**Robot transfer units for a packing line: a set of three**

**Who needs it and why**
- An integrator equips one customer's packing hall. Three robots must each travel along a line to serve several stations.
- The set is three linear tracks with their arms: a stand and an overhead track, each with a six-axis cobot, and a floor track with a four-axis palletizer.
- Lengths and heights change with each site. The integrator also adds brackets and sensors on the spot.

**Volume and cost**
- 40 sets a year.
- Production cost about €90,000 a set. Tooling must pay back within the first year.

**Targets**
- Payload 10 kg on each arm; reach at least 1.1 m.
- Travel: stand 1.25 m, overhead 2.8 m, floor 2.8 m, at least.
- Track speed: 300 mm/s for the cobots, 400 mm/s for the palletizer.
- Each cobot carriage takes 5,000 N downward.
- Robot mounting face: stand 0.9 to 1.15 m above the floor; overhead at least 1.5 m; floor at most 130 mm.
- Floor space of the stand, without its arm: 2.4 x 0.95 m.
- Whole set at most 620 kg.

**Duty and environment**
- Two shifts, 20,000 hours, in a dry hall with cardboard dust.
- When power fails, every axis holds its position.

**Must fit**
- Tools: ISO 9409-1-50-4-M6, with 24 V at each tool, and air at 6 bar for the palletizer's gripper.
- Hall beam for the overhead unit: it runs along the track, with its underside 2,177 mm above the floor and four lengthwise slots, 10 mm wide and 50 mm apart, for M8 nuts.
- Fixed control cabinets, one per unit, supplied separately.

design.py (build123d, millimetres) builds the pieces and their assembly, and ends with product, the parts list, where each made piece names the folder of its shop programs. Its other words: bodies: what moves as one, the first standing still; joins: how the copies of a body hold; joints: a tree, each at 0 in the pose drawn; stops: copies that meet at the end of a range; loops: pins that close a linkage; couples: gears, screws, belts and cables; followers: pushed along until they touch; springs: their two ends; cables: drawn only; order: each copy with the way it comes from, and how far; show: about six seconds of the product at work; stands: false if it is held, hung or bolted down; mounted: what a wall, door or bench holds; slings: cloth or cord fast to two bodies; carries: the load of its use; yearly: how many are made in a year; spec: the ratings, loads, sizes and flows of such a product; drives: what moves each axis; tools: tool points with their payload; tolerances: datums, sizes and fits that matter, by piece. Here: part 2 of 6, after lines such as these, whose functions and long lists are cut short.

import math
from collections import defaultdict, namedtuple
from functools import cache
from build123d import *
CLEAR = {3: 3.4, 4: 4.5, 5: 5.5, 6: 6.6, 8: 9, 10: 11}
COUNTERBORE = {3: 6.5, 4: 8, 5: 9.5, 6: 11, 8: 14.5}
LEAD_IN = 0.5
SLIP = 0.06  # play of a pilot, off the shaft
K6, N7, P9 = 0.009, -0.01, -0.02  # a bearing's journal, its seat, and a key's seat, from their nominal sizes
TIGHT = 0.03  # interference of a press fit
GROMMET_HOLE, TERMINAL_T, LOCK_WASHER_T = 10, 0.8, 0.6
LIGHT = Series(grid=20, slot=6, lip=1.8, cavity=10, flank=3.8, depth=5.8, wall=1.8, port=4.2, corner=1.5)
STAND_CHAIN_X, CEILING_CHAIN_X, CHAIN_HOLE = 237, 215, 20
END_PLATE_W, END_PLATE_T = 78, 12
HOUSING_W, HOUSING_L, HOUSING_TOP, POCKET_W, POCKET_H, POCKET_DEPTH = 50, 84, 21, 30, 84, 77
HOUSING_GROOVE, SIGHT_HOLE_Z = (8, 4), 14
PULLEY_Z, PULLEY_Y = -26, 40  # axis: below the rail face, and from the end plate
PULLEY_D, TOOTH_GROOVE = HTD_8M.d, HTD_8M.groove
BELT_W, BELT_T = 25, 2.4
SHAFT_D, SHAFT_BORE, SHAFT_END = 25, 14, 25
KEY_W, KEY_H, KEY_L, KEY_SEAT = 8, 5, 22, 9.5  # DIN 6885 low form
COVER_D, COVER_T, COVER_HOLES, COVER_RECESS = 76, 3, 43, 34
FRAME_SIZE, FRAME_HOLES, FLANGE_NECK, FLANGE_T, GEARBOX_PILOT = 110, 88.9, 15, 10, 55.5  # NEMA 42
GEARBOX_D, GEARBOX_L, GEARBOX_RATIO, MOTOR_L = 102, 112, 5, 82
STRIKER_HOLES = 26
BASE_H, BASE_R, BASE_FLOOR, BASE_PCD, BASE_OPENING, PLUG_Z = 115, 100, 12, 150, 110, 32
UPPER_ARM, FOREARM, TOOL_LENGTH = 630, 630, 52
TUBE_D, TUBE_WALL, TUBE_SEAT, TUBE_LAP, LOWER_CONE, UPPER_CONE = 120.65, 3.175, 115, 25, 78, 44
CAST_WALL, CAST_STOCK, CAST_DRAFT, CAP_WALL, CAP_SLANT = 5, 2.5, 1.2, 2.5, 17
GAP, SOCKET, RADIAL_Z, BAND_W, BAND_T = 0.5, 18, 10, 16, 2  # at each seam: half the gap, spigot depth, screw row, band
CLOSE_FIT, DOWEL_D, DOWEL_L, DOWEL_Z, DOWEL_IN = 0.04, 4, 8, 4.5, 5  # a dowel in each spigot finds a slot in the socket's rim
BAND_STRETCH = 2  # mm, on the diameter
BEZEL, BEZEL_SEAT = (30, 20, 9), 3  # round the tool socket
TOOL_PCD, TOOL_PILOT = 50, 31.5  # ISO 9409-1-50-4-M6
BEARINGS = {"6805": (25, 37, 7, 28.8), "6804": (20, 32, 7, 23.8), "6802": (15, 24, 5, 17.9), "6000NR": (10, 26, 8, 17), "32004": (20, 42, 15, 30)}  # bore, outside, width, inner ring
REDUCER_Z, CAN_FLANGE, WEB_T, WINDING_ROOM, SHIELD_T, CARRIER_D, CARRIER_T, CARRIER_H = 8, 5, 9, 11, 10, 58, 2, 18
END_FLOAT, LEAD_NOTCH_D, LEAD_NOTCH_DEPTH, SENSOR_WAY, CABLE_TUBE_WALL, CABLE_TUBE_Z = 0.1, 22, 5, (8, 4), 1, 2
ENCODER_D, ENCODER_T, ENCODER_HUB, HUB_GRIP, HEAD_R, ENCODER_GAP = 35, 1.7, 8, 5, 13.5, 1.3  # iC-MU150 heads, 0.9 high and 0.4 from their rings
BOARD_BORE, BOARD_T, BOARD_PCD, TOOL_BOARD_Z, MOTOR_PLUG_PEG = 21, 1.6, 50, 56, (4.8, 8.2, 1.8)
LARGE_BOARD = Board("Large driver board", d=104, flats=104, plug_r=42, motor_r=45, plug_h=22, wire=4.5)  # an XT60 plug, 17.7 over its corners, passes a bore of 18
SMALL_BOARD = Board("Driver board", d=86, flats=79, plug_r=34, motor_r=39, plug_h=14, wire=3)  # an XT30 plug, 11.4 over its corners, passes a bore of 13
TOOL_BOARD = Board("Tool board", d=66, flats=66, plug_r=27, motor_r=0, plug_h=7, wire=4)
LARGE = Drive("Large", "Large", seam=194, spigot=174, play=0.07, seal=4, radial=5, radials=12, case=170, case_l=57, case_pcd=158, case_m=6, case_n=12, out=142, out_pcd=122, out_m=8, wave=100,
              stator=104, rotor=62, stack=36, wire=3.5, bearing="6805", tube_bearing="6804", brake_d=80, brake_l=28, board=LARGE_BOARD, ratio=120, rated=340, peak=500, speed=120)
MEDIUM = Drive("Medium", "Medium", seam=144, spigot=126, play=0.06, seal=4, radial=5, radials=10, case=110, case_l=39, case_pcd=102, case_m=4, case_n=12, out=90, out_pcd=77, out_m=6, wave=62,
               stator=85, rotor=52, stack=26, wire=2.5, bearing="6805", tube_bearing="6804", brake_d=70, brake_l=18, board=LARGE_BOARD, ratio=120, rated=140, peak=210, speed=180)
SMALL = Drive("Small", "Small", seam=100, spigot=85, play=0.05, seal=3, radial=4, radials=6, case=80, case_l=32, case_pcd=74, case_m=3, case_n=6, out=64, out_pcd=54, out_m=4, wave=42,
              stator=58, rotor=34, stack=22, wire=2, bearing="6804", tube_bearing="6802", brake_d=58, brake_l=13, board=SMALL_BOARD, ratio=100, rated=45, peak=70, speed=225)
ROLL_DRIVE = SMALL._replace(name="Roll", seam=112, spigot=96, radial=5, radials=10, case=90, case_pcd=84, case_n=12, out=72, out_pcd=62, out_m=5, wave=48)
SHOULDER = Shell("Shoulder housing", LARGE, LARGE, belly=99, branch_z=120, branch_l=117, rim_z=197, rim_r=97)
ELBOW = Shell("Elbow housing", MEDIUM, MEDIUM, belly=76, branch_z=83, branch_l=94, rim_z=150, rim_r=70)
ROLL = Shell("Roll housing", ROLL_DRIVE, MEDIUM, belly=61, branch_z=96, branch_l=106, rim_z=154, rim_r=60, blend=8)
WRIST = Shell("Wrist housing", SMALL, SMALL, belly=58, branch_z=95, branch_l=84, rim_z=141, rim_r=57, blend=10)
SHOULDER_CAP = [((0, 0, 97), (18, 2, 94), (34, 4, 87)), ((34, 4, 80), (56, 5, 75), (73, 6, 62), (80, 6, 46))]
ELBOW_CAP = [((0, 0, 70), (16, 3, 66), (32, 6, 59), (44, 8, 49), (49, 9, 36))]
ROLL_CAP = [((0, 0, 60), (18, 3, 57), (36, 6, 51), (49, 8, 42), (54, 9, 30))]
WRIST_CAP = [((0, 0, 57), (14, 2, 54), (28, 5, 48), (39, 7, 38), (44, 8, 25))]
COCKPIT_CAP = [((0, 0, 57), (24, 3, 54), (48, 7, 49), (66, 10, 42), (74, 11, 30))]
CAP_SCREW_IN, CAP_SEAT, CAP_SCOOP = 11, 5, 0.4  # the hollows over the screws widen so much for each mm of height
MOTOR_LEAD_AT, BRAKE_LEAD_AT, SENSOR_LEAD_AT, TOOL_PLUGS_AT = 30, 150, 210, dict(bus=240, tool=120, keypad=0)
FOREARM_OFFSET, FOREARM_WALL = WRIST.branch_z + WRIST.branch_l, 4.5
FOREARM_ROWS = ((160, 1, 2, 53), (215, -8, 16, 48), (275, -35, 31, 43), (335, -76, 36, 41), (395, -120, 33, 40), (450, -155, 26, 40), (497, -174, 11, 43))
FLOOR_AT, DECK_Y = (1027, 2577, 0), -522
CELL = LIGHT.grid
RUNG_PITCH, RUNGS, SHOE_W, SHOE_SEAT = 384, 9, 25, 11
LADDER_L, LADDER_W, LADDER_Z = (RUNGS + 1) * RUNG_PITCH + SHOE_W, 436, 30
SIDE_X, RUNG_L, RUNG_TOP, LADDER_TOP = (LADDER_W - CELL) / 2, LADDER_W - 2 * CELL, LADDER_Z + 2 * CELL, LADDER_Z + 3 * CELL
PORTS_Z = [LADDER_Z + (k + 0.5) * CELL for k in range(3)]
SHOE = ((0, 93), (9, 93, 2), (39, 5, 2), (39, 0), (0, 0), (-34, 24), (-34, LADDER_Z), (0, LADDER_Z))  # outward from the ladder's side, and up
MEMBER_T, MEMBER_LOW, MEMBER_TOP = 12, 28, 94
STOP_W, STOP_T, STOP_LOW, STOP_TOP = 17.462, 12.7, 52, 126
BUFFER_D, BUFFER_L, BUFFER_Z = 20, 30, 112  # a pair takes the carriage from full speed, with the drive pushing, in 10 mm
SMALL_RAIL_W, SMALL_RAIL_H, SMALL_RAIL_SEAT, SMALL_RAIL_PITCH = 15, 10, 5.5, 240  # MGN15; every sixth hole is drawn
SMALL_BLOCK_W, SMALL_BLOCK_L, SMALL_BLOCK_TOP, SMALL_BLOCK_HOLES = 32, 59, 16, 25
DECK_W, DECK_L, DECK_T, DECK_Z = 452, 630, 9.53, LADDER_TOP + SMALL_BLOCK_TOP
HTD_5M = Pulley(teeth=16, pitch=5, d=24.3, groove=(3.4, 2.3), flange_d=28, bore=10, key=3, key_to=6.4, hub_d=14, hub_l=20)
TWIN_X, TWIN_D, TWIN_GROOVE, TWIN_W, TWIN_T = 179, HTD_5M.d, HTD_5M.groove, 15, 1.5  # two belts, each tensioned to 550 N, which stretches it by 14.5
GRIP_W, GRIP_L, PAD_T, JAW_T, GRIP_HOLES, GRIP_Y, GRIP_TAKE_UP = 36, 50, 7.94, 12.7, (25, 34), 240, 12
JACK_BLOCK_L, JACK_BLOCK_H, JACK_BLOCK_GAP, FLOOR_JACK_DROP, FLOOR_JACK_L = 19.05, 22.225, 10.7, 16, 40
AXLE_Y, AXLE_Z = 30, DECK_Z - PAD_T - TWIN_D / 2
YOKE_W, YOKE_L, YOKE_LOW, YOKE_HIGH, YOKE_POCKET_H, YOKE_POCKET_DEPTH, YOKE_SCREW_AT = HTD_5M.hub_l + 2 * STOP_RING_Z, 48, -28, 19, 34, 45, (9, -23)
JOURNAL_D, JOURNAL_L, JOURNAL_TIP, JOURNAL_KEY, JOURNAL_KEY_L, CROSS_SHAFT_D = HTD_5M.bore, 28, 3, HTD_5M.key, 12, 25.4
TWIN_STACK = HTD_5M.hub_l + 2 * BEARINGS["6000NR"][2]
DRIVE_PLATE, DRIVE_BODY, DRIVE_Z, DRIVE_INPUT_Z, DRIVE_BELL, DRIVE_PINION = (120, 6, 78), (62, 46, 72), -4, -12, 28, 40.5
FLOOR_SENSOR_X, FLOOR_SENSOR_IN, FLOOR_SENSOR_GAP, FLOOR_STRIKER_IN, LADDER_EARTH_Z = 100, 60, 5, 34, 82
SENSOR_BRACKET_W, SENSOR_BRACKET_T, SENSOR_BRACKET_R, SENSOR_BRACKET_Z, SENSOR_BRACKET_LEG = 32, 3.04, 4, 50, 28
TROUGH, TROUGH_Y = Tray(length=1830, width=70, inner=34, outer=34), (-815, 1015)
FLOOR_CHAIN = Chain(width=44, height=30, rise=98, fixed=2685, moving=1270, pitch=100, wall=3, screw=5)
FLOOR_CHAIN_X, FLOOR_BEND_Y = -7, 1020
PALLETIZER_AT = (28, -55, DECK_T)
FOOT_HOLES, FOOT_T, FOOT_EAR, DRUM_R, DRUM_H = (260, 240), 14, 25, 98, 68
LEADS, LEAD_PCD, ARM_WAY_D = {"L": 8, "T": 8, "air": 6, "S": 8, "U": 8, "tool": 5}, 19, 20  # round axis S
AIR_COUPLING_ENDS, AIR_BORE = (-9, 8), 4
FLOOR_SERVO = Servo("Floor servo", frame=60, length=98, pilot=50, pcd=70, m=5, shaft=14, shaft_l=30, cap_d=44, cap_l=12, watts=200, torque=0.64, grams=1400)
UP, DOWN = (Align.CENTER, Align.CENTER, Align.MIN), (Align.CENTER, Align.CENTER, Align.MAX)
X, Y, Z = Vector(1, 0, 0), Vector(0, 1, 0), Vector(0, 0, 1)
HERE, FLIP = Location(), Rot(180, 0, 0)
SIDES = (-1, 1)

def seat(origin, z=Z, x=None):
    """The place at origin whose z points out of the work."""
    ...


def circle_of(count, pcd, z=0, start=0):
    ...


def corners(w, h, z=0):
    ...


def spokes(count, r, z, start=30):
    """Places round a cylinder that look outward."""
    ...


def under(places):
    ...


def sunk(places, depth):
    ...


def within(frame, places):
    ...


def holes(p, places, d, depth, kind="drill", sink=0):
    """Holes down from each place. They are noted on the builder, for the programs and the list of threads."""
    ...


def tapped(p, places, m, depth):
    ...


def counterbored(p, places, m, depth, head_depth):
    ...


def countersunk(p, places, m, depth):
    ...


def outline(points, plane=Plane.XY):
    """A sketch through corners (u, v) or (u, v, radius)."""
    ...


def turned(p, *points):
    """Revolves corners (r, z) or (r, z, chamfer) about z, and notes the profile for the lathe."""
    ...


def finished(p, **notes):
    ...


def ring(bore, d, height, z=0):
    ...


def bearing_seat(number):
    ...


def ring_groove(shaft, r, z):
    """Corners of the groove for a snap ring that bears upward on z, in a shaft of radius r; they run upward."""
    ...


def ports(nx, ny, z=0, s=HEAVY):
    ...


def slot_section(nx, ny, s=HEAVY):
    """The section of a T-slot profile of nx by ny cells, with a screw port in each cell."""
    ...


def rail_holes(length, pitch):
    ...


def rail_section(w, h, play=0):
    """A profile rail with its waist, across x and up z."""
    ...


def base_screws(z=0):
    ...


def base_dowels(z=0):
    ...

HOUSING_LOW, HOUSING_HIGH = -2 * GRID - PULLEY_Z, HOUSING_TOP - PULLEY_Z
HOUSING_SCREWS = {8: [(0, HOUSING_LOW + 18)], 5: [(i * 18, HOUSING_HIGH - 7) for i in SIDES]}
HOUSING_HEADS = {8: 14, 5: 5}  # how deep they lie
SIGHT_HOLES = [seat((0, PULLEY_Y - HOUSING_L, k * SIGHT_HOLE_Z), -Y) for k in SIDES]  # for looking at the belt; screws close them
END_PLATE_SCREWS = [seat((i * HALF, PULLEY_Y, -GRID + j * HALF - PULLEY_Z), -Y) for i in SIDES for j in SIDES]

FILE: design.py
def make_end_plate():
    with BuildPart() as p:
        with BuildSketch(Plane.XZ.offset(-PULLEY_Y)):
            with Locations((0, (HOUSING_LOW + HOUSING_HIGH) / 2)):
                RectangleRounded(END_PLATE_W, HOUSING_HIGH - HOUSING_LOW, 2)
            with Locations(*[(0, j * PULLEY_D / 2) for j in SIDES]):
                RectangleRounded(POCKET_W - 1, 11, 3.5, mode=Mode.SUBTRACT)
        extrude(amount=-END_PLATE_T)
        countersunk(p, END_PLATE_SCREWS, 10, END_PLATE_T)
        for m, spots in HOUSING_SCREWS.items():
            tapped(p, [seat((x, PULLEY_Y, z), -Y) for x, z in spots], m, END_PLATE_T)
    return finished(p)


def make_pulley_block():
    wall = (HOUSING_W - POCKET_W) / 2
    with BuildPart() as p:
        with Locations((0, PULLEY_Y, HOUSING_LOW)):
            Box(HOUSING_W, HOUSING_L, HOUSING_HIGH - HOUSING_LOW, align=(Align.CENTER, Align.MAX, Align.MIN))
        with BuildSketch(Plane.XZ.offset(-PULLEY_Y)):
            RectangleRounded(POCKET_W, POCKET_H, 10)
        extrude(amount=POCKET_DEPTH, mode=Mode.SUBTRACT)
        holes(p, [seat((HOUSING_W / 2, 0, 0), X)], bearing_seat("6805"), HOUSING_W, "fit")
        for i in SIDES:
            tapped(p, within(seat((i * HOUSING_W / 2, 0, 0), X * i, Y), corners(COVER_HOLES, COVER_HOLES)), 6, wall)
        for m, spots in HOUSING_SCREWS.items():
            counterbored(p, [seat((x, PULLEY_Y - HOUSING_L, z), -Y) for x, z in spots], m, HOUSING_L, HOUSING_HEADS[m])
        with Locations((0, PULLEY_Y - HOUSING_L, 0)):
            Box(HOUSING_W, 2 * HOUSING_GROOVE[1], HOUSING_GROOVE[0], mode=Mode.SUBTRACT)
        tapped(p, SIGHT_HOLES, 5, HOUSING_L - POCKET_DEPTH)
    return finished(p)


def make_pulley(t, belt_w):
    """A catalogue HTD pulley with two flanges. Its gaps flare toward the rim; the radii on the teeth's tips are left off"""
    hub, rim, r, (width, depth) = t.hub_l / 2, belt_w / 2 + 0.5, t.d / 2, t.groove
    side = [(r, rim), (t.flange_d / 2, rim), (t.flange_d / 2, rim + 1), (t.hub_d / 2, rim + 1), (t.hub_d / 2, hub), (t.bore / 2, hub, 0.3)]
    gap = wrapped((r - depth + width / 2, 0, width / 2), (r + 1, -0.62 * width, 0), (r + 1, 0.62 * width, 0))
    with BuildPart() as p:
        turned(p, *[(q[0], -q[1], *q[2:]) for q in side[::-1]], *side)
        with BuildSketch(), PolarLocations(0, t.teeth):
            add(gap)
        extrude(amount=rim, both=True, mode=Mode.SUBTRACT)
        Box(t.key_to, t.key, t.hub_l, align=(Align.MIN, Align.CENTER, Align.CENTER), mode=Mode.SUBTRACT)
    return finished(p)


SHAFT_STACK = POCKET_W / 2 + BEARINGS["6805"][2]


def make_pulley_shaft():
    """Hollow and keywayed, so that the gearbox fits either end of the track. The groove takes a DIN 471 ring."""
    r, s = (SHAFT_D + K6) / 2, SHAFT_STACK
    with BuildPart() as p:
        turned(p, (SHAFT_BORE / 2, -SHAFT_END, 0.3), (r, -SHAFT_END, LEAD_IN), *ring_groove(SHAFT_D, r, -s), (r, s), (14, s), (14, SHAFT_END, 0.3), (SHAFT_BORE / 2, SHAFT_END, LEAD_IN))
        with BuildSketch(Plane.YZ.offset(KEY_SEAT)):
            SlotOverall(KEY_L, KEY_W + P9, rotation=90)
        extrude(amount=KEY_H, mode=Mode.SUBTRACT)
        Box(SHAFT_BORE / 2 + 2.3, 5, 2 * SHAFT_END, align=(Align.MAX, Align.CENTER, Align.CENTER), mode=Mode.SUBTRACT)
    return finished(p)


def make_key():
    with BuildPart() as p:
        with BuildSketch(Plane.YZ.offset(KEY_SEAT)):
            SlotOverall(KEY_L, KEY_W, rotation=90)
        extrude(amount=KEY_H)
    return finished(p)


def make_bearing_cover():
    """Its recess clears the snap ring's lugs, which sweep 32.7."""
    r, spigot = BEARINGS["6805"][1] / 2 - SLIP / 2, HOUSING_W / 2 - SHAFT_STACK - 0.05
    with BuildPart() as p:
        turned(p, (0, 1), (COVER_RECESS / 2, 1), (COVER_RECESS / 2, -spigot), (r, -spigot, LEAD_IN), (r, 0), (COVER_D / 2, 0), (COVER_D / 2, COVER_T, LEAD_IN), (0, COVER_T))
        holes(p, corners(COVER_HOLES, COVER_HOLES, COVER_T)[::3], CLEAR[6], COVER_T)
    return finished(p)


def make_gearbox_flange():
    top = FLANGE_NECK + FLANGE_T
    with BuildPart() as p:
        Cylinder(BEARINGS["6805"][1] / 2 - SLIP / 2, HOUSING_W / 2 - SHAFT_STACK - 0.05, align=DOWN)
        Cylinder(COVER_D / 2 + 1, FLANGE_NECK, align=UP)
        with BuildSketch(Plane.XY.offset(FLANGE_NECK)):
            RectangleRounded(GEARBOX_D, GEARBOX_D, 6)
        extrude(amount=FLANGE_T)
        holes(p, [Pos(0, 0, top)], 40, 4, "fit")
        holes(p, [Pos(0, 0, top - 4)], 32, top, "flat")
        counterbored(p, corners(COVER_HOLES, COVER_HOLES, top), 6, top, 9)
        tapped(p, corners(FRAME_HOLES, FRAME_HOLES, top), 6, FLANGE_T)
    return finished(p)


HUB_SCREW = seat((-15, 0, GEARBOX_L - 22), -X)


def make_gearbox():
    with BuildPart() as p:
        r = GEARBOX_D / 2
        turned(p, (10.05, -3), (20 - SLIP / 2, -3), (20 - SLIP / 2, 0), (r - 1, 0), (r - 1, 40), (r - 3, 42), (r - 3, 48), (r - 0.5, 50), (r - 0.5, GEARBOX_L), (GEARBOX_PILOT / 2, GEARBOX_L),
               (GEARBOX_PILOT / 2, GEARBOX_L - 3), (16, GEARBOX_L - 3), (16, 74), (15.05, 74), (15.05, 66), (36, 66), (36, 39.9), (10.05, 39.9))
        for z, size in ((0, GEARBOX_D), (GEARBOX_L - 12, FRAME_SIZE)):
            with BuildSketch(Plane.XY.offset(z)):
                RectangleRounded(size, size, 6)
                Circle(r - 5, mode=Mode.SUBTRACT)
            extrude(amount=12 if z else 7)
        holes(p, corners(FRAME_HOLES, FRAME_HOLES, 7), CLEAR[6], 7)
        holes(p, [HUB_SCREW * Pos(0, 0, r - 15)], 9, r - 14)
        tapped(p, corners(FRAME_HOLES, FRAME_HOLES, GEARBOX_L), 8, 12)
    return finished(p)


def make_gearbox_output():
    """The planet carrier with its keyed k6 shaft."""
    with BuildPart() as p:
        turned(p, (0, -60), ((SHAFT_BORE + K6) / 2, -60, LEAD_IN), ((SHAFT_BORE + K6) / 2, -24), (10, -24), (10, 40), (35, 40), (35, 65), (0, 65))
        with Locations((-SHAFT_BORE / 2, 0, -42)):
            Box(4, 4.98, 28)
    return finished(p)


def make_gearbox_input():
    """The sun wheel with its hub."""
    with BuildPart() as p:
        turned(p, (0, 65.5), (15, 65.5), (15, GEARBOX_L - 5), (7, GEARBOX_L - 5), (7, GEARBOX_L - 36), (0, GEARBOX_L - 36))
        tapped(p, [HUB_SCREW], 6, 9)
        keyway(14, 5, GEARBOX_L - 36, GEARBOX_L)
    return finished(p)


def make_track_motor():
    with BuildPart() as p:
        with BuildSketch():
            RectangleRounded(FRAME_SIZE, FRAME_SIZE, 6)
        extrude(amount=MOTOR_L)
        chamfer(p.edges().group_by(Axis.Z)[-1], 2)
        Cylinder(GEARBOX_PILOT / 2 - SLIP / 2, 2, align=DOWN)
        Cylinder(7.05, 20, mode=Mode.SUBTRACT)
        with Locations((0, 0, 9.9)):
            Cylinder(30.5, 45.2, align=UP, mode=Mode.SUBTRACT)
        counterbored(p, corners(FRAME_HOLES, FRAME_HOLES, MOTOR_L), 8, MOTOR_L, MOTOR_L - 10)
    return finished(p)


def make_track_rotor():
    with BuildPart() as p:
        turned(p, (0, -34), (7, -34, LEAD_IN), (7, 10), (30, 10), (30, 55), (0, 55))
        with Locations((6.5, 0, -32)):
            Box(5, 4.98, 24, align=UP)  # DIN 6885 key
    return finished(p)


def make_belt(centres, d=PULLEY_D, width=BELT_W, thickness=BELT_T):
    """An open toothed belt whose ends lie in the carriage's clamps; only its back is drawn, as a closed loop"""
    with BuildPart() as p:
        with BuildSketch(Plane.YZ):
            SlotCenterToCenter(centres, d + 2 * thickness)
            SlotCenterToCenter(centres, d + 0.04, mode=Mode.SUBTRACT)
        extrude(amount=width / 2, both=True)
    return finished(p)


# ================================================================ cobot: shells
def hoop(plane, r):
    return Face(Wire.make_circle(r, plane))


def squircle(x, z, half_y, half_z, fullness):
    """A section across x of four conics: an ellipse at fullness 1, squarer above."""
    tips = [(half_y, 0), (0, half_z), (-half_y, 0), (0, -half_z)]
    return Face(Wire([Edge.make_bezier((x, a[0], z + a[1]), (x, a[0] + b[0], z + a[1] + b[1]), (x, b[0], z + b[1]), weights=[1, fullness * math.sqrt(0.5), 1])
                      for a, b in zip(tips, tips[1:] + tips[:1])]))


def rim(s):
    """Where the cap sits."""
    return Pos(0, 0, s.rim_z) * Rot(0, -CAP_SLANT, 0)


def branch(s):
    """The seam at the branch's end; z points out of its socket."""
    return seat((s.branch_l, 0, s.branch_z), X, Z)


def cap_screws(r, z=0):
    return [Pos(0, j * (r - CAP_SCREW_IN), z) for j in SIDES]


def radial_screws(d, r=None):
    return spokes(d.radials, r or d.seam / 2 - 1, -RADIAL_Z, 180 / d.radials)


def spigot_r(d):
    return (d.spigot - d.play) / 2


def seam_dowel(d):
    return spokes(1, spigot_r(d), -DOWEL_Z, 0)


def spigot_holes(p, d, seam=HERE):
    tapped(p, within(seam, radial_screws(d, spigot_r(d))), d.radial, 2 * d.radial + 1)
    holes(p, within(seam, seam_dowel(d)), DOWEL_D, 2 * d.radial + 1, "fit")


def dowel_slot(d):
    with BuildSketch() as s, Locations((d.spigot / 2 - 3, 0)):
        Rectangle((d.seam - d.spigot) / 2 + 6, DOWEL_D + CLOSE_FIT, align=(Align.MIN, Align.CENTER))
    return s.sketch


SLOT_DEPTH = DOWEL_Z + DOWEL_D / 2 + 1


def socket_holes(p, d, seam=HERE):
    countersunk(p, within(seam, radial_screws(d)), d.radial, (d.seam - d.spigot) / 2)
    extrude(seam * dowel_slot(d), -SLOT_DEPTH, mode=Mode.SUBTRACT)


def reducer_screws(d, z):
    return circle_of(d.case_n, d.case_pcd, z, MOTOR_LEAD_AT + 180 / d.case_n)


def lead_notches(d):
    """Where the motor's leads with their grommet, and the torque sensor's lead, pass the web."""
    return [(Rot(0, 0, angle) * Pos((d.can_d - LEAD_NOTCH_D) / 2 + LEAD_NOTCH_DEPTH, 0, d.can_z + CAN_FLANGE)).position for angle in (MOTOR_LEAD_AT, SENSOR_LEAD_AT)]


def sensor_way(d):
    return Rot(0, 0, SENSOR_LEAD_AT) * Pos((d.can_d + SENSOR_WAY[1] + 1) / 2, 0, d.can_z)


def lead_hole(d):
    return spokes(1, (d.can_d - SLIP) / 2, d.lead_z, MOTOR_LEAD_AT)


def barrel_sections(s, wall):
    lean = Pos(0, 0, 0.68 * s.rim_z) * Rot(0, -CAP_SLANT / 2, 0)
    return [hoop(Plane.XY.offset(GAP), s.drive.seam / 2 - wall), hoop(Plane.XY.offset(s.rim_z / 3), (s.drive.seam / 2 + 2 * s.belly) / 3 - wall),
            hoop(Plane(lean), s.belly - wall), hoop(Plane(rim(s)), s.rim_r - wall)]


def branch_sections(s, wall, end_r):
    end, root = s.branch_l - GAP - BAND_W, min(s.belly - 5, s.mate.seam / 2 + 3)
    high = min(0.76 * s.mate.seam / 2, s.rim_z - s.branch_z - 8)
    return [squircle(6, s.branch_z, root - wall, high - wall, 2.2),
            squircle(end / 2, s.branch_z, (root + s.mate.seam / 2) / 2 - wall, (high + s.mate.seam / 2) / 2 + 2 - wall, 1.35),
            squircle(end, s.branch_z, end_r, end_r, 1)]


def shell_skin(s):
    """A housing's outside as one solid."""
    with BuildPart() as p:
        loft(barrel_sections(s, 0))
        loft(branch_sections(s, 0, s.mate.seam / 2))
        with Locations(branch(s) * Pos(0, 0, -GAP)):
            Cylinder(s.mate.seam / 2 - 1, BAND_W, align=DOWN)
        if s.blend:
            *arms, barrel = p.faces().filter_by(GeomType.BSPLINE).sort_by(SortBy.AREA)
            fillet([edge for edge in barrel.edges() if any(edge in face.edges() for face in arms)], s.blend)
    return p.part


def shell_room(s, stock=0):
    """A housing's inside as one solid. With stock it is the room as cast, before the seats are bored."""
    d, web = s.drive, s.drive.can_z + CAN_FLANGE
    throat = s.mate.spigot / 2 - 3
    with BuildPart() as p:
        loft(barrel_sections(s, CAST_WALL))
        loft(branch_sections(s, CAST_WALL + 1, throat - 0.5))
        with Locations((s.belly - CAST_WALL, 0, web - CAST_STOCK)):  # the web that carries the drive
            Box(2 * s.belly, 3 * s.belly, WEB_T + CAST_STOCK, align=(Align.MAX, Align.CENTER, Align.MIN), mode=Mode.SUBTRACT)
        Cylinder(s.belly, REDUCER_Z + 1, align=UP, mode=Mode.SUBTRACT)  # the land of the seal
        for j in SIDES:  # bosses of the cap screws
            with BuildSketch(Plane(rim(s)).offset(1)), Locations((0, j * (s.rim_r - CAP_SCREW_IN + 10))):
                SlotCenterToCenter(20, 11, rotation=90)
            extrude(amount=-13, mode=Mode.SUBTRACT)
        Cylinder(d.spigot / 2 + 1 - stock, REDUCER_Z + 1, align=UP)
        with Locations((0, 0, web - CAST_STOCK)):
            Cylinder(d.can_d / 2 - stock, WEB_T + CAST_STOCK, align=UP)
        with Locations(branch(s)):
            Cylinder(throat - 1.5, GAP + BAND_W + 0.5, align=DOWN)
    return p.part


def housing(s):
    d, web = s.drive, s.drive.can_z + CAN_FLANGE
    skin, room = shell_skin(s), shell_room(s)
    with BuildPart() as p:
        add(skin)
        add(room, mode=Mode.SUBTRACT)
        Cylinder(d.spigot / 2 + d.seal, GAP + 5, align=UP, mode=Mode.SUBTRACT)
        with Locations((0, 0, web)):
            Cylinder(d.case / 2 + 1.5, CAST_STOCK, align=DOWN, mode=Mode.SUBTRACT)
        with Locations(*lead_notches(d)):
            Cylinder(LEAD_NOTCH_D / 2, WEB_T, align=UP, mode=Mode.SUBTRACT)
        with Locations(branch(s)):
            Cylinder(s.mate.spigot / 2, SOCKET, align=DOWN, mode=Mode.SUBTRACT)
        tapped(p, under(reducer_screws(d, web)), d.case_m, WEB_T)
        tapped(p, within(rim(s), cap_screws(s.rim_r)), 4, 12)
        socket_holes(p, s.mate, branch(s))
    return finished(p)


def make_shoulder_housing():
    return housing(SHOULDER)


def make_elbow_housing():
    return housing(ELBOW)


def make_roll_housing():
    return housing(ROLL)


def make_wrist_housing():
    return housing(WRIST)


def scoops(r, top, wall=0):
    """The hollows over a cap's screws; with a wall, what encloses them."""
    low, flare = CAP_SEAT - 2 * wall, CAP_SCOOP * (top - CAP_SEAT)
    for j in SIDES:
        loft([hoop(Plane((0, j * (r - CAP_SCREW_IN + 0.95 * grown), z)), COUNTERBORE[4] / 2 + wall + grown) for z, grown in ((low, 0), (top + 1, flare))], mode=Mode.SUBTRACT)


KEYPAD = Pos(COCKPIT_CAP[0][-1][1], 0, COCKPIT_CAP[0][-1][0])
TOOL_BOARD_SEAT = Pos(KEYPAD.position.X, 0, TOOL_BOARD_Z) * FLIP


def cap(tiers, keypad=False):
    r, top = tiers[0][0][2], tiers[-1][-1][0]
    with BuildPart() as room:
        for rows in tiers:
            loft([hoop(Plane((x, 0, z - CAP_WALL * (z > top / 3))), radius - CAP_WALL - 0.5 * (z <= top / 3)) for z, x, radius in rows])
        scoops(r, top, CAP_WALL)
        if keypad:  # posts of the tool board
            with Locations(*within(TOOL_BOARD_SEAT, board_screws(0))):
                Cylinder(3.7, top, align=DOWN, mode=Mode.SUBTRACT)
    with BuildPart() as p:
        for rows in tiers:
            loft([hoop(Plane((x, 0, z)), radius) for z, x, radius in rows])
        revolve(outline([(r - 3, 0), (r + 1, 0), (r + 1, 3), (r - 3, 7)], Plane.XZ), Axis.Z)  # the bead along the seam
        add(room.part, mode=Mode.SUBTRACT)
        scoops(r, top)
        holes(p, cap_screws(r, CAP_SEAT), CLEAR[4], CAP_SEAT)
        if keypad:
            holes(p, [KEYPAD], 12, CAP_WALL + 1)
            holes(p, within(TOOL_BOARD_SEAT, board_screws(0)), 4, 6)
    return finished(p)


def make_shoulder_cap():
    return cap(SHOULDER_CAP)


def make_elbow_cap():
    return cap(ELBOW_CAP)


def make_roll_cap():
    return cap(ROLL_CAP)


def make_wrist_cap():
    return cap(WRIST_CAP)


def make_cockpit_cap():
    return cap(COCKPIT_CAP, keypad=True)


def make_keypad():
    with BuildPart() as p:
        Cylinder(27, 1, align=UP)
        with PolarLocations(17, 5):
            Cylinder(6, 2.5, align=UP)
    return finished(p)


def make_band(d):
    """Its bore is drawn unstretched. It lies captive between the shoulders of its seam."""
    return ring(d.seam - 2 - BAND_STRETCH, d.seam - 2 + 2 * BAND_T, BAND_W - 0.5, -BAND_W)


def make_large_band():
    return make_band(LARGE)


def make_medium_band():
    return make_band(MEDIUM)


def make_roll_band():
    return make_band(ROLL_DRIVE)


def make_small_band():
    return make_band(SMALL)


BASE_PLUG = seat((-BASE_R + 3, 0, PLUG_Z), -X, Y)


def make_cobot_base():
    top, r, bore = BASE_H - GAP, LARGE.seam / 2, LARGE.spigot / 2
    with BuildPart() as p:
        turned(p, (BASE_OPENING / 2, 0), (BASE_R, 0, 1), (r, top - BAND_W - 1), (r - 1, top - BAND_W), (r - 1, top), (bore, top, LEAD_IN), (bore, BASE_H - SOCKET),
               (bore - 2, BASE_H - SOCKET), (bore - 2, BASE_FLOOR, 3), (BASE_OPENING / 2, BASE_FLOOR))
        tapped(p, under(base_screws()), 8, BASE_FLOOR)
        holes(p, under(base_dowels()), 6.03, BASE_FLOOR, "fit")
        socket_holes(p, LARGE, Pos(0, 0, BASE_H))
        holes(p, [BASE_PLUG * Pos(0, 0, 3)], 34, 3, "flat")
        tapped(p, [BASE_PLUG], 25, 14)
    return finished(p)


def make_base_plug():
    """An angled, keyed socket with its plug; the cable leaves along x."""
    with BuildPart() as p:
        turned(p, (0, -12), (12.5, -12), (12.5, 0), (16, 0), (16, 5), (13, 5), (13, 12), (18, 12, 3), (18, 44, 7), (0, 44))
        with Locations(seat((0, 0, 26), X)):
            Cylinder(10, 26, align=UP)
    return finished(p)


def lap_pins(r, z):
    """Four dowels clock each cone in the tube and back up its epoxy; they lie flush."""
    return spokes(4, r, z, 45)


def cone(d, length):
    """Joins the upper arm's tube to a branch: z = 0 at the seam, the spigot below it."""
    r, tube, spigot, lap = d.seam / 2, TUBE_D / 2, spigot_r(d), (TUBE_SEAT - SLIP) / 2
    inner = spigot - 2 * d.radial
    top, flare = length + TUBE_LAP, round(math.hypot(r - tube, length - 3) ** 2 / (r - tube))
    points = [(tube, length), (lap, length), (lap, top - 1), (lap - 1, top), *([(lap - 4, top), (lap - 4, 0.6 * length), (inner, 4)] if inner > lap else [(inner, top)]),
               (inner, -SOCKET), (spigot - 1, -SOCKET), (spigot, 1 - SOCKET), (spigot, 0), (r, 0), (r, 3)]
    with BuildPart() as p:
        with BuildSketch(Plane.XZ):
            with BuildLine():
                Polyline(*points)
                RadiusArc(points[-1], points[0], flare)
            make_face()
        revolve()
        spigot_holes(p, d)
        holes(p, lap_pins(lap, length + TUBE_LAP / 2), DOWEL_D, 5, "fit")
    return finished(p, profile=points, arcs={(points[-1], points[0]): flare})


def make_lower_cone():
    return cone(LARGE, LOWER_CONE)


def make_upper_cone():
    return cone(MEDIUM, UPPER_CONE)


TUBE_LENGTH = UPPER_ARM - SHOULDER.branch_l - ELBOW.branch_l - LOWER_CONE - UPPER_CONE
TUBE_PINS = [lap_pins(TUBE_D / 2, z) for z in (TUBE_LAP / 2, TUBE_LENGTH - TUBE_LAP / 2)]


def make_arm_tube():
    end = [(TUBE_D / 2 - TUBE_WALL, TUBE_LAP + 1), (TUBE_SEAT / 2, TUBE_LAP + 1), (TUBE_SEAT / 2, 0, LEAD_IN), (TUBE_D / 2, 0)]
    with BuildPart() as p:
        turned(p, *end, *[(q[0], TUBE_LENGTH - q[1], *q[2:]) for q in end[::-1]])
        holes(p, sum(TUBE_PINS, []), DOWEL_D, TUBE_WALL, "fit")
    return finished(p)


# the seams at the forearm's ends
FOREARM_SOCKET = Pos(0, 0, ROLL.branch_z) * Rot(0, 180, 0)
FOREARM_SPIGOT = Pos(-FOREARM_OFFSET, 0, FOREARM - WRIST.branch_l) * Rot(0, 180, 0)
FOREARM_THROATS = (ROLL_DRIVE.spigot / 2 - 3.5, SMALL.spigot / 2 - 2 * SMALL.radial)


def forearm_sections(wall):
    rows = [(ROLL.branch_z + GAP + BAND_W, 0, 0, ROLL_DRIVE.seam / 2), *FOREARM_ROWS, (FOREARM_SPIGOT.position.Z, -FOREARM_OFFSET, 0, SMALL.seam / 2)]
    return [hoop(Plane(Pos(x, 0, z) * Rot(0, -lean, 0)), r - wall) for z, x, lean, r in rows]


def forearm_room():
    """The inside as cast."""
    with BuildPart() as p:
        loft(forearm_sections(FOREARM_WALL))
        for end, throat in zip((FOREARM_SOCKET * FLIP, FOREARM_SPIGOT * Pos(0, 0, -SOCKET)), FOREARM_THROATS):
            with Locations(end):
                Cylinder(SMALL.seam, SOCKET + CAST_WALL, align=UP, mode=Mode.SUBTRACT)
                Cylinder(throat, SOCKET + CAST_WALL, align=UP)
    return p.part


def forearm_skin(stock=0):
    with BuildPart() as p:
        loft(forearm_sections(0))
        with Locations(FOREARM_SOCKET * Pos(0, 0, -GAP)):
            Cylinder(ROLL_DRIVE.seam / 2 - 1, BAND_W, align=DOWN)
        with Locations(FOREARM_SPIGOT):
            Cylinder(spigot_r(SMALL) + stock, SOCKET, align=DOWN)
    return p.part


def make_forearm():
    """One casting, with the socket of axis 4 and the spigot for the wrist machined on its ends."""
    skin, room = forearm_skin(), forearm_room()
    with BuildPart() as p:
        add(skin)
        chamfer(p.edges().group_by(Axis.Z)[-1], 0.3)
        add(room, mode=Mode.SUBTRACT)
        with Locations(FOREARM_SOCKET):
            Cylinder(ROLL_DRIVE.spigot / 2, SOCKET, align=DOWN, mode=Mode.SUBTRACT)
        socket_holes(p, ROLL_DRIVE, FOREARM_SOCKET)
        spigot_holes(p, SMALL, FOREARM_SPIGOT)
    return finished(p)


def tool_face(p, face):
    """ISO 9409-1-50-4-M6, with its dowel hole."""
    tapped(p, within(face, circle_of(4, TOOL_PCD, 0, 45)), 6, 9)
    holes(p, [face * Pos(TOOL_PCD / 2, 0)], 6, 7, "fit")


TOOL_BEZEL = seat((40, 0, -29), X, Y)
TOOL_SOCKET = TOOL_BEZEL * Pos(0, 0, BEZEL_SEAT)


def make_tool_flange():
    end, r, bore = -TOOL_LENGTH, SMALL.seam / 2, SMALL.spigot / 2
    with BuildPart() as p:
        turned(p, (r, -GAP - BAND_W), (r - 1, -GAP - BAND_W), (r - 1, -GAP), (bore, -GAP, LEAD_IN), (bore, -SOCKET), (34, -SOCKET), (34, end + 16), (10, end + 16), (10, end + 6),
               (TOOL_PILOT / 2, end + 6), (TOOL_PILOT / 2, end, LEAD_IN), (40, end, 1), (40, end + 6), (42, end + 6, LEAD_IN), (43, -32), (r, -20))
        socket_holes(p, SMALL)
        tool_face(p, Pos(0, 0, end) * FLIP)
        with BuildSketch(TOOL_BEZEL):
            SlotOverall(BEZEL[0] + 0.6, BEZEL[1] + 0.6)
        extrude(amount=r, mode=Mode.SUBTRACT)
        tapped(p, [TOOL_BEZEL], 12, 7)
    return finished(p)


def make_socket_bezel():
    with BuildPart() as p:
        with BuildSketch():
            SlotOverall(*BEZEL[:2])
        extrude(amount=BEZEL[2])
        fillet(p.edges().group_by(Axis.Z)[-1], 1)
        holes(p, [Pos(0, 0, BEZEL[2])], 16.6, BEZEL[2] - BEZEL_SEAT, "flat")
        holes(p, [Pos(0, 0, BEZEL_SEAT)], 12.4, BEZEL_SEAT)
    return finished(p)


def make_air_coupling():
    """A hose is pushed in at each end"""
    inner, outer = AIR_COUPLING_ENDS
    hose = LEADS["air"] / 2
    with BuildPart() as p:
        turned(p, (hose, inner), (6, inner), (6, 0), (8, 0), (8, outer, 1), (hose, outer), (hose, 1), (AIR_BORE / 2, 1), (AIR_BORE / 2, -2), (hose, -2))
    return finished(p)


def make_tool_socket():
    with BuildPart() as p:
        turned(p, (0, -9), (6, -9), (6, 0), (8, 0), (8, 8, 1), (4.5, 8), (4.5, 3), (0, 3))
    return finished(p)

# ================================================================ cobot: drives, all in the joint's frame
def output_flange(d):
    r, pilot, seat_r, bore = spigot_r(d), (d.wave + 1 - SLIP) / 2, (d.tube + CLOSE_FIT) / 2, d.tube / 2 - CABLE_TUBE_WALL
    with BuildPart() as p:
        turned(p, (bore, 0, 1), (r - 2 * d.radial, 0), (r - 2 * d.radial, -SOCKET), (r, -SOCKET, 1), (r, REDUCER_Z - 1, 1), (d.out / 2, REDUCER_Z - 1), (d.out / 2, REDUCER_Z),
               (pilot, REDUCER_Z), (pilot, REDUCER_Z + 3, LEAD_IN), (seat_r, REDUCER_Z + 3, LEAD_IN), (seat_r, CABLE_TUBE_Z), (bore, CABLE_TUBE_Z))
        holes(p, circle_of(6, d.out_pcd, REDUCER_Z), CLEAR[d.out_m], REDUCER_Z)
        spigot_holes(p, d)
    return finished(p)


def motor_can(d):
    z, end, r, bore, seat_r, pilot = d.can_z, d.brake_z, (d.can_d - SLIP) / 2, d.stator / 2, bearing_seat(d.bearing) / 2, (d.wave - SLIP) / 2
    with BuildPart() as p:
        turned(p, (seat_r - 2, z - 2), (pilot, z - 2, LEAD_IN), (pilot, z), (d.case / 2, z), (d.case / 2, z + CAN_FLANGE), (r, z + CAN_FLANGE), (r, end, LEAD_IN),
               (bore + 0.5, end, LEAD_IN), (bore + 0.5, d.shield_z), (bore, d.shield_z), (bore, d.stator_z), (bore - 2, d.stator_z), (bore - 2, d.floor_z),
               (seat_r, d.floor_z, LEAD_IN), (seat_r, z + 1), (seat_r - 2, z + 1))
        holes(p, under(reducer_screws(d, z)), CLEAR[d.case_m], CAN_FLANGE)
        countersunk(p, spokes(3, r, d.shield_z + SHIELD_T / 2, 0), 3, 4)
        holes(p, lead_hole(d), GROMMET_HOLE, 5)
        with BuildSketch(sensor_way(d)):
            SlotOverall(*SENSOR_WAY, rotation=90)
        extrude(amount=CAN_FLANGE, mode=Mode.SUBTRACT)
    return finished(p)


def end_shield(d):
    outside, width = bearing_seat(d.bearing), BEARINGS[d.bearing][2] + END_FLOAT
    z, r = d.shield_z, (d.stator + 1 - SLIP) / 2
    with BuildPart() as p:
        turned(p, (outside / 2, z, LEAD_IN), (r, z, 0.2), (r, d.brake_z), (outside / 2 - 2, d.brake_z), (outside / 2 - 2, z + width), (outside / 2, z + width))
        tapped(p, spokes(3, r, z + SHIELD_T / 2, 0), 3, 7)
        tapped(p, board_screws(d.brake_z) + brake_screws(d.brake_z), 3, SHIELD_T)
    return finished(p)


def rotor_shaft(d):
    """Hollow. From the front: wave generator, bearing, rotor, bearing, brake hub and encoder hub."""
    r, bore, start, end = d.shaft_d / 2, d.tube / 2 + 0.5, REDUCER_Z + 8, d.shaft_end
    with BuildPart() as p:
        turned(p, (bore, start), (r - 0.5, start, 0.3), (r - 0.5, d.can_z - 6), (r, d.can_z - 6), (r, d.floor_z), (r + 1.2, d.floor_z), (r + 1.2, d.floor_z + 2), (r + 3, d.floor_z + 2), (r + 3, d.stator_z),
               (r + 1.2, d.stator_z), (r + 1.2, d.shield_z, 0.3), (r, d.shield_z), (r, d.brake_z + 1), (r - 0.5, d.brake_z + 1), (r - 0.5, end, 0.3), (bore, end))
    return finished(p)


def cable_tube(d):
    """Turns with the output, shields the harness from the rotor, and carries the output encoder's ring. Its far end runs in the encoder hub's bearing."""
    return ring(d.tube - 2 * CABLE_TUBE_WALL, d.tube, d.tube_end - CABLE_TUBE_Z, CABLE_TUBE_Z)


def encoder_hub(d):
    """On the rotor shaft's end, which is z = 0: it holds the cable tube's bearing, and over that the motor encoder's ring."""
    r, bore, seat_r, recess = ENCODER_D / 2 + 1.5, (d.shaft_d - 1 - TIGHT) / 2, bearing_seat(d.tube_bearing) / 2, (ENCODER_D + CLOSE_FIT) / 2
    floor, face, lip = d.tube_bearing_z - d.shaft_end, d.ring_z - d.shaft_end, d.tube / 2 + 0.5
    with BuildPart() as p:
        turned(p, (bore, -HUB_GRIP, 0.3), (r, -HUB_GRIP, 0.3), (r, face + 1), (recess, face + 1, 0.3), (recess, face), (seat_r, face, 0.3), (seat_r, floor), (seat_r - 1.5, floor),
               (seat_r - 1.5, 1), (lip, 1), (lip, 0), (bore, 0))
    return finished(p)


def board_screws(z):
    return circle_of(3, BOARD_PCD, z, 60)


def brake_screws(z):
    """These keep the brake fast while the board is off."""
    return circle_of(2, BOARD_PCD, z, 90)


def make_board_carrier():
    """Its posts set the motor encoder's gap, and the brake's screws clamp through it."""
    with BuildPart() as p:
        turned(p, (BOARD_PCD / 2 - 4, 0), (CARRIER_D / 2, 0), (CARRIER_D / 2, CARRIER_T), (BOARD_PCD / 2 - 4, CARRIER_T))
        with Locations(*board_screws(0)):
            Cylinder(3.3, CARRIER_H, align=UP)
        holes(p, board_screws(CARRIER_H), CLEAR[3], CARRIER_H)
        holes(p, brake_screws(CARRIER_T), CLEAR[3], CARRIER_T)
    return finished(p)


def bare_board(b, *pegs):
    with BuildPart() as p:
        Cylinder(b.d / 2, BOARD_T, align=UP)
        if b.flats < b.d:  # to pass the bosses of the cap screws
            Box(2 * b.d, b.flats, BOARD_T, align=UP, mode=Mode.INTERSECT)
        holes(p, [Pos(0, 0, BOARD_T)], BOARD_BORE, BOARD_T)
        holes(p, board_screws(BOARD_T), 3.2, BOARD_T)
        for x, y, d in pegs:
            holes(p, [Pos(b.motor_r + x, y, BOARD_T)], d, BOARD_T)
    return finished(p)


def make_large_driver_board():
    return bare_board(LARGE_BOARD, MOTOR_PLUG_PEG)


def make_driver_board():
    return bare_board(SMALL_BOARD)


def make_tool_board():
    return bare_board(TOOL_BOARD)


def race(r, z, play=0):
    """The V of a crossed-roller bearing, on a cylinder of radius r."""
    return [(r + play, z - 2), (r + 2 + play, z), (r + play, z + 2)]


def make_reducer_case(d):
    """Outer ring of the crossed-roller bearing, with the flexspline's diaphragm, whose strain gauges measure the joint's torque."""
    front, r = REDUCER_Z + 6, d.out / 2
    with BuildPart() as p:
        turned(p, (d.case / 2, front), (r + 0.05, front), *race(r, front + 7, 0.05), (r + 0.05, d.can_z - 3), (d.wave / 2, d.can_z - 3), (d.wave / 2, d.can_z), (d.case / 2, d.can_z))
        holes(p, reducer_screws(d, d.can_z), CLEAR[d.case_m], d.can_z - front)
    return finished(p)


def make_reducer_output(d):
    """Circular spline and inner ring."""
    with BuildPart() as p:
        turned(p, (d.wave / 2 + 0.5, REDUCER_Z), (d.out / 2, REDUCER_Z), *race(d.out / 2, REDUCER_Z + 13), (d.out / 2, d.can_z - 4), (d.wave / 2 + 0.5, d.can_z - 4))
        tapped(p, under(circle_of(6, d.out_pcd, REDUCER_Z)), d.out_m, 14)
    return finished(p)


def make_wave_generator(d):
    return ring(d.shaft_d - 1 - TIGHT, d.wave, d.case_l - 14, REDUCER_Z + 8)


def make_stator(d):
    """The stack between its end windings; the leads leave from the rear one."""
    r, bore, start, end = (d.stator - SLIP) / 2, (d.rotor + 1) / 2, d.stator_z, d.stator_z + d.stack
    with BuildPart() as p:
        turned(p, (bore, start - 3), (r - 3, start - 3), (r - 3, start), (r, start), (r, end), (r - 3, end), (r - 3, d.shield_z - 3), (bore, d.shield_z - 3))
    return finished(p)


def make_rotor(d):
    return ring(d.shaft_d + 2.4 + SLIP, d.rotor, d.stack, d.stator_z)


def make_brake(d):
    z, r = d.brake_z, d.shaft_d / 2 + 3
    with BuildPart() as p:
        turned(p, (r, z), (d.brake_d / 2, z), (d.brake_d / 2, d.carrier_z), (r, d.carrier_z), (r, z + 5.2), (21.5, z + 5.2), (21.5, z + 1.8), (r, z + 1.8))
        holes(p, board_screws(d.carrier_z) + brake_screws(d.carrier_z), CLEAR[3], d.brake_l)
    return finished(p)


def make_brake_disc(d):
    z, bore, hub = d.brake_z, (d.shaft_d - 1 - TIGHT) / 2, d.shaft_d / 2 + 2.5
    with BuildPart() as p:
        turned(p, (bore, z + 1), (hub, z + 1), (hub, z + 2), (21, z + 2), (21, z + 5), (hub, z + 5), (hub, z + 12), (bore, z + 12))
    return finished(p)


def make_motor_encoder(d):
    """Two tracks of 32 and 31 pole pairs on a steel back. With poles 1.5 wide the field falls 500-fold in 3 mm, so neither head feels the other ring."""
    return ring(d.tube + 1, ENCODER_D, ENCODER_T, d.ring_z)


def encoder_screw(d, r):
    return spokes(1, r, d.tube_end - 3, 180)


def make_output_encoder(d):
    """The same tracks on a hub with a set screw, so that it comes off ahead of the board."""
    z, bore = d.tube_end - ENCODER_HUB, (d.tube + CLOSE_FIT) / 2
    with BuildPart() as p:
        turned(p, (bore, z), (ENCODER_D / 2, z), (ENCODER_D / 2, d.tube_end), (bore, d.tube_end))
        tapped(p, encoder_screw(d, ENCODER_D / 2), 3, ENCODER_D / 2 - bore + 0.5)
    return finished(p)


def make_seal(d):
    """As fitted: the squeeze of its lip and jacket is not drawn"""
    return ring(2 * spigot_r(d), d.spigot + 2 * d.seal, 5, GAP)


def make_large_output_flange():
    return output_flange(LARGE)


def make_medium_output_flange():
    return output_flange(MEDIUM)


def make_roll_output_flange():
    return output_flange(ROLL_DRIVE)


def make_small_output_flange():
    return output_flange(SMALL)


def make_large_motor_can():
    return motor_can(LARGE)


def make_medium_motor_can():
    return motor_can(MEDIUM)


def make_roll_motor_can():
    return motor_can(ROLL_DRIVE)


def make_small_motor_can():
    return motor_can(SMALL)


def make_large_end_shield():
    return end_shield(LARGE)


def make_medium_end_shield():
    return end_shield(MEDIUM)


def make_small_end_shield():
    return end_shield(SMALL)


def make_large_rotor_shaft():
    return rotor_shaft(LARGE)


def make_medium_rotor_shaft():
    return rotor_shaft(MEDIUM)


def make_small_rotor_shaft():
    return rotor_shaft(SMALL)


def make_large_cable_tube():
    return cable_tube(LARGE)


def make_medium_cable_tube():
    return cable_tube(MEDIUM)


def make_small_cable_tube():
    return cable_tube(SMALL)


def make_large_encoder_hub():
    return encoder_hub(LARGE)


def make_small_encoder_hub():
    return encoder_hub(SMALL)


# ================================================================ floor track
RUNG_ROWS = [(k - RUNGS // 2) * RUNG_PITCH for k in range(RUNGS)]


def make_ladder_side():
    """Along z; x points up in the ladder."""
    with BuildPart() as p:
        extrude(slot_section(3, 1, LIGHT), LADDER_L)
        holes(p, [Pos(x, CELL / 2, LADDER_L / 2 + y) * Rot(-90, 0, 0) for x in (-CELL, 0) for y in RUNG_ROWS], CLEAR[5], CELL)
        tapped(p, ports(3, 1, LADDER_L, LIGHT)[1:] + under(ports(3, 1, 0, LIGHT)[1:]), 5, 16)
    return finished(p)


def make_rung():
    with BuildPart() as p:
        extrude(slot_section(2, 1, LIGHT), RUNG_L)
        tapped(p, ports(2, 1, RUNG_L, LIGHT) + under(ports(2, 1, 0, LIGHT)), 5, 18)
    return finished(p)


def shoe_screws(x):
    return [seat((x, 0, z), X, Y) for z in PORTS_Z[:2]]


def make_floor_foot():
    with BuildPart() as p:
        extrude(outline(SHOE, Plane.XZ), SHOE_W / 2, both=True)
        holes(p, [seat((-2, -SHOE_W / 2, LADDER_Z + 2), -Y)], 7, SHOE_W)  # relief in the corner that takes the ladder
        counterbored(p, shoe_screws(30), 5, 30, 30 - SHOE_SEAT)
        counterbored(p, [Pos(32, 0, 42)], 5, 42, 29)  # for the floor anchor
    return finished(p)


# The pieces of the ladder's ends have their origin on the pulleys' axis, which lies along x; the ladder is toward +y.
YOKE_REAR_SCREWS = [seat((i * (YOKE_W + HTD_5M.hub_l) / 4, AXLE_Y, 2), Y) for i in SIDES]
YOKE_SCREWS = [seat((i * YOKE_SCREW_AT[0], AXLE_Y - YOKE_L, YOKE_SCREW_AT[1]), -Y) for i in SIDES]
DRIVE_SCREWS = [seat((i * 54, AXLE_Y - DRIVE_PLATE[1], z), -Y) for i in SIDES for z in (-35, -17, 1)]
MEMBER_SCREWS = [seat((i * SIDE_X, AXLE_Y, z - AXLE_Z), -Y) for i in SIDES for z in PORTS_Z[1:]]
SENSOR_BRACKET = seat((FLOOR_SENSOR_X, AXLE_Y + MEMBER_T, SENSOR_BRACKET_Z - AXLE_Z), Z, Y)
SENSOR_BRACKET_SCREWS = [seat((SENSOR_BRACKET_T, j * SENSOR_BRACKET_W / 4, SENSOR_BRACKET_LEG - 9), X) for j in SIDES]
FLOOR_SENSOR = Pos(FLOOR_SENSOR_IN, 0, SENSOR_BRACKET_T)
LADDER_EARTH = seat((-FLOOR_SENSOR_X, AXLE_Y + MEMBER_T, LADDER_EARTH_Z - AXLE_Z), Y, -Z)
FLOOR_MOTOR = seat((0, AXLE_Y + DRIVE_BELL, DRIVE_INPUT_Z), Y, -X)


def end_member(drive):
    with BuildPart() as p:
        with BuildSketch(Plane.XZ.offset(-AXLE_Y)):
            with Locations((0, (MEMBER_LOW + MEMBER_TOP) / 2 - AXLE_Z)):
                RectangleRounded(LADDER_W, MEMBER_TOP - MEMBER_LOW, 1.5)
            with Locations(*[(i * TWIN_X, -TWIN_D / 2) for i in SIDES]):
                SlotOverall(TWIN_W + 5, 7, mode=Mode.SUBTRACT)
            if drive:
                with Locations((0, DRIVE_INPUT_Z)):
                    RectangleRounded(FLOOR_SERVO.frame + 2, FLOOR_SERVO.frame + 2, 7, mode=Mode.SUBTRACT)
            else:  # the chain's bend runs out through this notch at the end of the stroke
                with Locations((0, MEMBER_TOP - AXLE_Z)):
                    RectangleRounded(TROUGH.width + 10, 2 * (MEMBER_TOP - RUNG_TOP), 7, mode=Mode.SUBTRACT)
        extrude(amount=-MEMBER_T)
        if drive:
            tapped(p, [LADDER_EARTH] + sunk(DRIVE_SCREWS, DRIVE_PLATE[1]), 5, MEMBER_T)
        holes(p, MEMBER_SCREWS, CLEAR[5], MEMBER_T)
        holes(p, under([Pos(i * TWIN_X, 0, 0) * place for i in SIDES for place in YOKE_REAR_SCREWS]), CLEAR[3], MEMBER_T)
        tapped(p, [Pos(i * TWIN_X, YOKE_L, 0) * place for i in SIDES for place in YOKE_SCREWS], 4, MEMBER_T)
        tapped(p, within(SENSOR_BRACKET, sunk(SENSOR_BRACKET_SCREWS, SENSOR_BRACKET_T)), 4, 10)
    return finished(p)


def make_drive_member():
    return end_member(True)


def make_idler_member():
    return end_member(False)


def make_stop_plate():
    """y is the height over the floor."""
    with BuildPart() as p:
        with BuildSketch(), Locations((0, (STOP_LOW + STOP_TOP) / 2)):
            Rectangle(STOP_W, STOP_TOP - STOP_LOW)
        extrude(amount=STOP_T)
        holes(p, [Pos(0, z, STOP_T) for z in (*PORTS_Z[1:], BUFFER_Z)], CLEAR[5], STOP_T)
    return finished(p)


def make_buffer():
    with BuildPart() as p:
        Cylinder(BUFFER_D / 2, BUFFER_L, align=DOWN)
        tapped(p, [HERE], 5, 7)
    return finished(p)


def make_small_pulley_block():
    """The bearings' stop rings lie on its sides. At 550 N each, the bearings last 35000 hours at full speed."""
    with BuildPart() as p:
        with Locations((0, AXLE_Y, YOKE_LOW)):
            Box(YOKE_W, YOKE_L, YOKE_HIGH - YOKE_LOW, align=(Align.CENTER, Align.MAX, Align.MIN))
        with BuildSketch(Plane.XZ.offset(-AXLE_Y)):
            RectangleRounded(HTD_5M.hub_l, YOKE_POCKET_H, 5)
        extrude(amount=YOKE_POCKET_DEPTH, mode=Mode.SUBTRACT)
        holes(p, [seat((YOKE_W / 2, 0, 0), X)], bearing_seat("6000NR"), YOKE_W, "fit")
        holes(p, YOKE_SCREWS, CLEAR[4], YOKE_L)
        tapped(p, YOKE_REAR_SCREWS, 3, 11)
    return finished(p)


def make_sensor_bracket():
    """x = 0 on the end member"""
    t, r, end = SENSOR_BRACKET_T, SENSOR_BRACKET_R, FLOOR_SENSOR_IN + SENSOR_BRACKET_W / 2
    with BuildPart() as p:
        extrude(outline([(0, SENSOR_BRACKET_LEG), (0, 0, r + t), (end, 0), (end, t), (t, t, r), (t, SENSOR_BRACKET_LEG)], Plane.XZ), SENSOR_BRACKET_W / 2, both=True)
        holes(p, SENSOR_BRACKET_SCREWS, CLEAR[4], t)
        holes(p, [FLOOR_SENSOR], 18.5, t)
    return finished(p)


def keyway(shaft, key, start, end):
    """DIN 6885, in a hub along z."""
    with Locations((0, 0, start)):
        Box(shaft / 2 + 0.46 * key, key, end - start, align=(Align.MIN, Align.CENTER, Align.MIN), mode=Mode.SUBTRACT)


CROSS_SHAFT_L = JOURNAL_TIP + TWIN_STACK / 2 + TWIN_X - DRIVE_BODY[0] / 2 + JOURNAL_L
JOURNAL_KEYS = [seat((JOURNAL_D / 2 - 0.6 * JOURNAL_KEY, 0, z), X, Z) for z in (JOURNAL_TIP + TWIN_STACK / 2, CROSS_SHAFT_L - JOURNAL_L / 2)]


def pulley_journal():
    """Corners of a shaft's end that carries a snap ring, two bearings and a pulley, from its tip to its collar."""
    r, collar = (JOURNAL_D + K6) / 2, JOURNAL_TIP + TWIN_STACK
    return [(0, 0), (r, 0, LEAD_IN), *ring_groove(JOURNAL_D, r, JOURNAL_TIP), (r, collar), (HTD_5M.hub_d / 2, collar), (HTD_5M.hub_d / 2, collar + 2)]


def make_idler_axle():
    with BuildPart() as p:
        turned(p, *pulley_journal(), (0, pulley_journal()[-1][1]))
    return finished(p)


def make_cross_shaft():
    r, (collar, start), end = (JOURNAL_D + K6) / 2, pulley_journal()[-1], CROSS_SHAFT_L - JOURNAL_L
    with BuildPart() as p:
        turned(p, *pulley_journal(), (CROSS_SHAFT_D / 2, start, LEAD_IN), (CROSS_SHAFT_D / 2, end - 2, LEAD_IN), (collar, end - 2), (collar, end), (r, end), (r, CROSS_SHAFT_L, LEAD_IN), (0, CROSS_SHAFT_L))
        with BuildSketch(*JOURNAL_KEYS):
            SlotOverall(JOURNAL_KEY_L, JOURNAL_KEY + P9)
        extrude(amount=JOURNAL_KEY, mode=Mode.SUBTRACT)
    return finished(p)


def make_small_key():
    with BuildPart() as p:
        with BuildSketch():
            SlotOverall(JOURNAL_KEY_L, JOURNAL_KEY)
        extrude(amount=JOURNAL_KEY)
    return finished(p)


def make_angle_gearbox():
    frame = FLOOR_SERVO.frame
    with BuildPart() as p:
        for y, size in ((AXLE_Y, DRIVE_PLATE), (AXLE_Y - DRIVE_PLATE[1], DRIVE_BODY)):
            with Locations((0, y, DRIVE_Z)):
                Box(*size, align=(Align.CENTER, Align.MAX, Align.CENTER))
        with BuildSketch(FLOOR_MOTOR):
            RectangleRounded(frame, frame, 7)
        extrude(amount=-DRIVE_BELL)
        for radius, length in ((10.05, DRIVE_BODY[0]), (17.5, 20.2)):
            Cylinder(radius, length, rotation=(0, 90, 0), mode=Mode.SUBTRACT)
        with Locations(FLOOR_MOTOR):
            input_room(FLOOR_SERVO, DRIVE_PINION)
        servo_face(p, FLOOR_SERVO, FLOOR_MOTOR, 12)
        holes(p, DRIVE_SCREWS, CLEAR[5], DRIVE_PLATE[1])
        tapped(p, DRIVE_LID_SCREWS, 5, 10)
    return finished(p)


DRIVE_LID_SCREWS = within(seat((0, AXLE_Y - DRIVE_PLATE[1] - DRIVE_BODY[1], DRIVE_Z), -Y, X), corners(50, 54))


def make_angle_gearbox_output():
    """The wheel on its hollow shaft."""
    half = DRIVE_BODY[0] / 2
    with BuildPart() as p:
        turned(p, (JOURNAL_D / 2, -half), (10, -half), (10, -10), (17, -10), (17, 10), (10, 10), (10, half), (JOURNAL_D / 2, half))
        keyway(JOURNAL_D, JOURNAL_KEY, -half, half)
    return finished(p)


def make_small_rail():
    with BuildPart() as p:
        extrude(rail_section(SMALL_RAIL_W, SMALL_RAIL_H), LADDER_L / 2, both=True)
        counterbored(p, [Pos(0, y, SMALL_RAIL_H) for y in rail_holes(LADDER_L + 20, SMALL_RAIL_PITCH)], 3, SMALL_RAIL_H, SMALL_RAIL_H - SMALL_RAIL_SEAT)
    return finished(p)


def make_small_guide_block():
    with BuildPart() as p:
        with Locations((0, 0, SMALL_BLOCK_TOP)):
            Box(SMALL_BLOCK_W, SMALL_BLOCK_L, SMALL_BLOCK_TOP - 4, align=DOWN)
        extrude(rail_section(SMALL_RAIL_W, SMALL_RAIL_H, 0.04), SMALL_BLOCK_L, both=True, mode=Mode.SUBTRACT)
        tapped(p, corners(SMALL_BLOCK_HOLES, SMALL_BLOCK_HOLES, SMALL_BLOCK_TOP), 3, 4)
    return finished(p)


SMALL_BLOCKS = within(Pos(0, PALLETIZER_AT[1]), corners(2 * SIDE_X, FOOT_HOLES[1]))  # beside the palletizer's feet, so that the deck spans little
DECK_SCREWS = [block * hole for block in SMALL_BLOCKS for hole in corners(SMALL_BLOCK_HOLES, SMALL_BLOCK_HOLES, DECK_T)]
GRIPS = [Pos(i * TWIN_X, 0) * Rot(0, 0, turn) * Pos(0, GRIP_Y) for i in SIDES for turn in (0, 180)]  # y points along the belt's pull
JACK_BLOCKS = [grip * Pos(0, (GRIP_L + GRIP_TAKE_UP + JACK_BLOCK_L) / 2 + 1) for grip in GRIPS]
DECK_STRIKERS = [Rot(0, 0, turn) * Pos(-FLOOR_SENSOR_X, DECK_L / 2 - FLOOR_STRIKER_IN) * Rot(0, 0, 90) for turn in (0, 180)]
DECK_STRIKER_SCREWS = [place * Pos(i * STRIKER_HOLES / 2, -2, DECK_T) for place in DECK_STRIKERS for i in SIDES]
DECK_CHAIN_SCREWS = [Pos(FLOOR_CHAIN_X + i * 10, FLOOR_BEND_Y - FLOOR_CHAIN.moving + CHAIN_HOLE - DECK_Y, DECK_T) for i in SIDES]
FOOT_DOWELS = corners(FOOT_HOLES[0] - 50, FOOT_HOLES[1] - 40)[::3]
FOOT_DOWEL_ZONE = 0.04  # position tolerance of their holes


def grip_screws(places, z):
    return [place * Pos(i * GRIP_HOLES[0] / 2, 0, z) for place in places for i in SIDES]
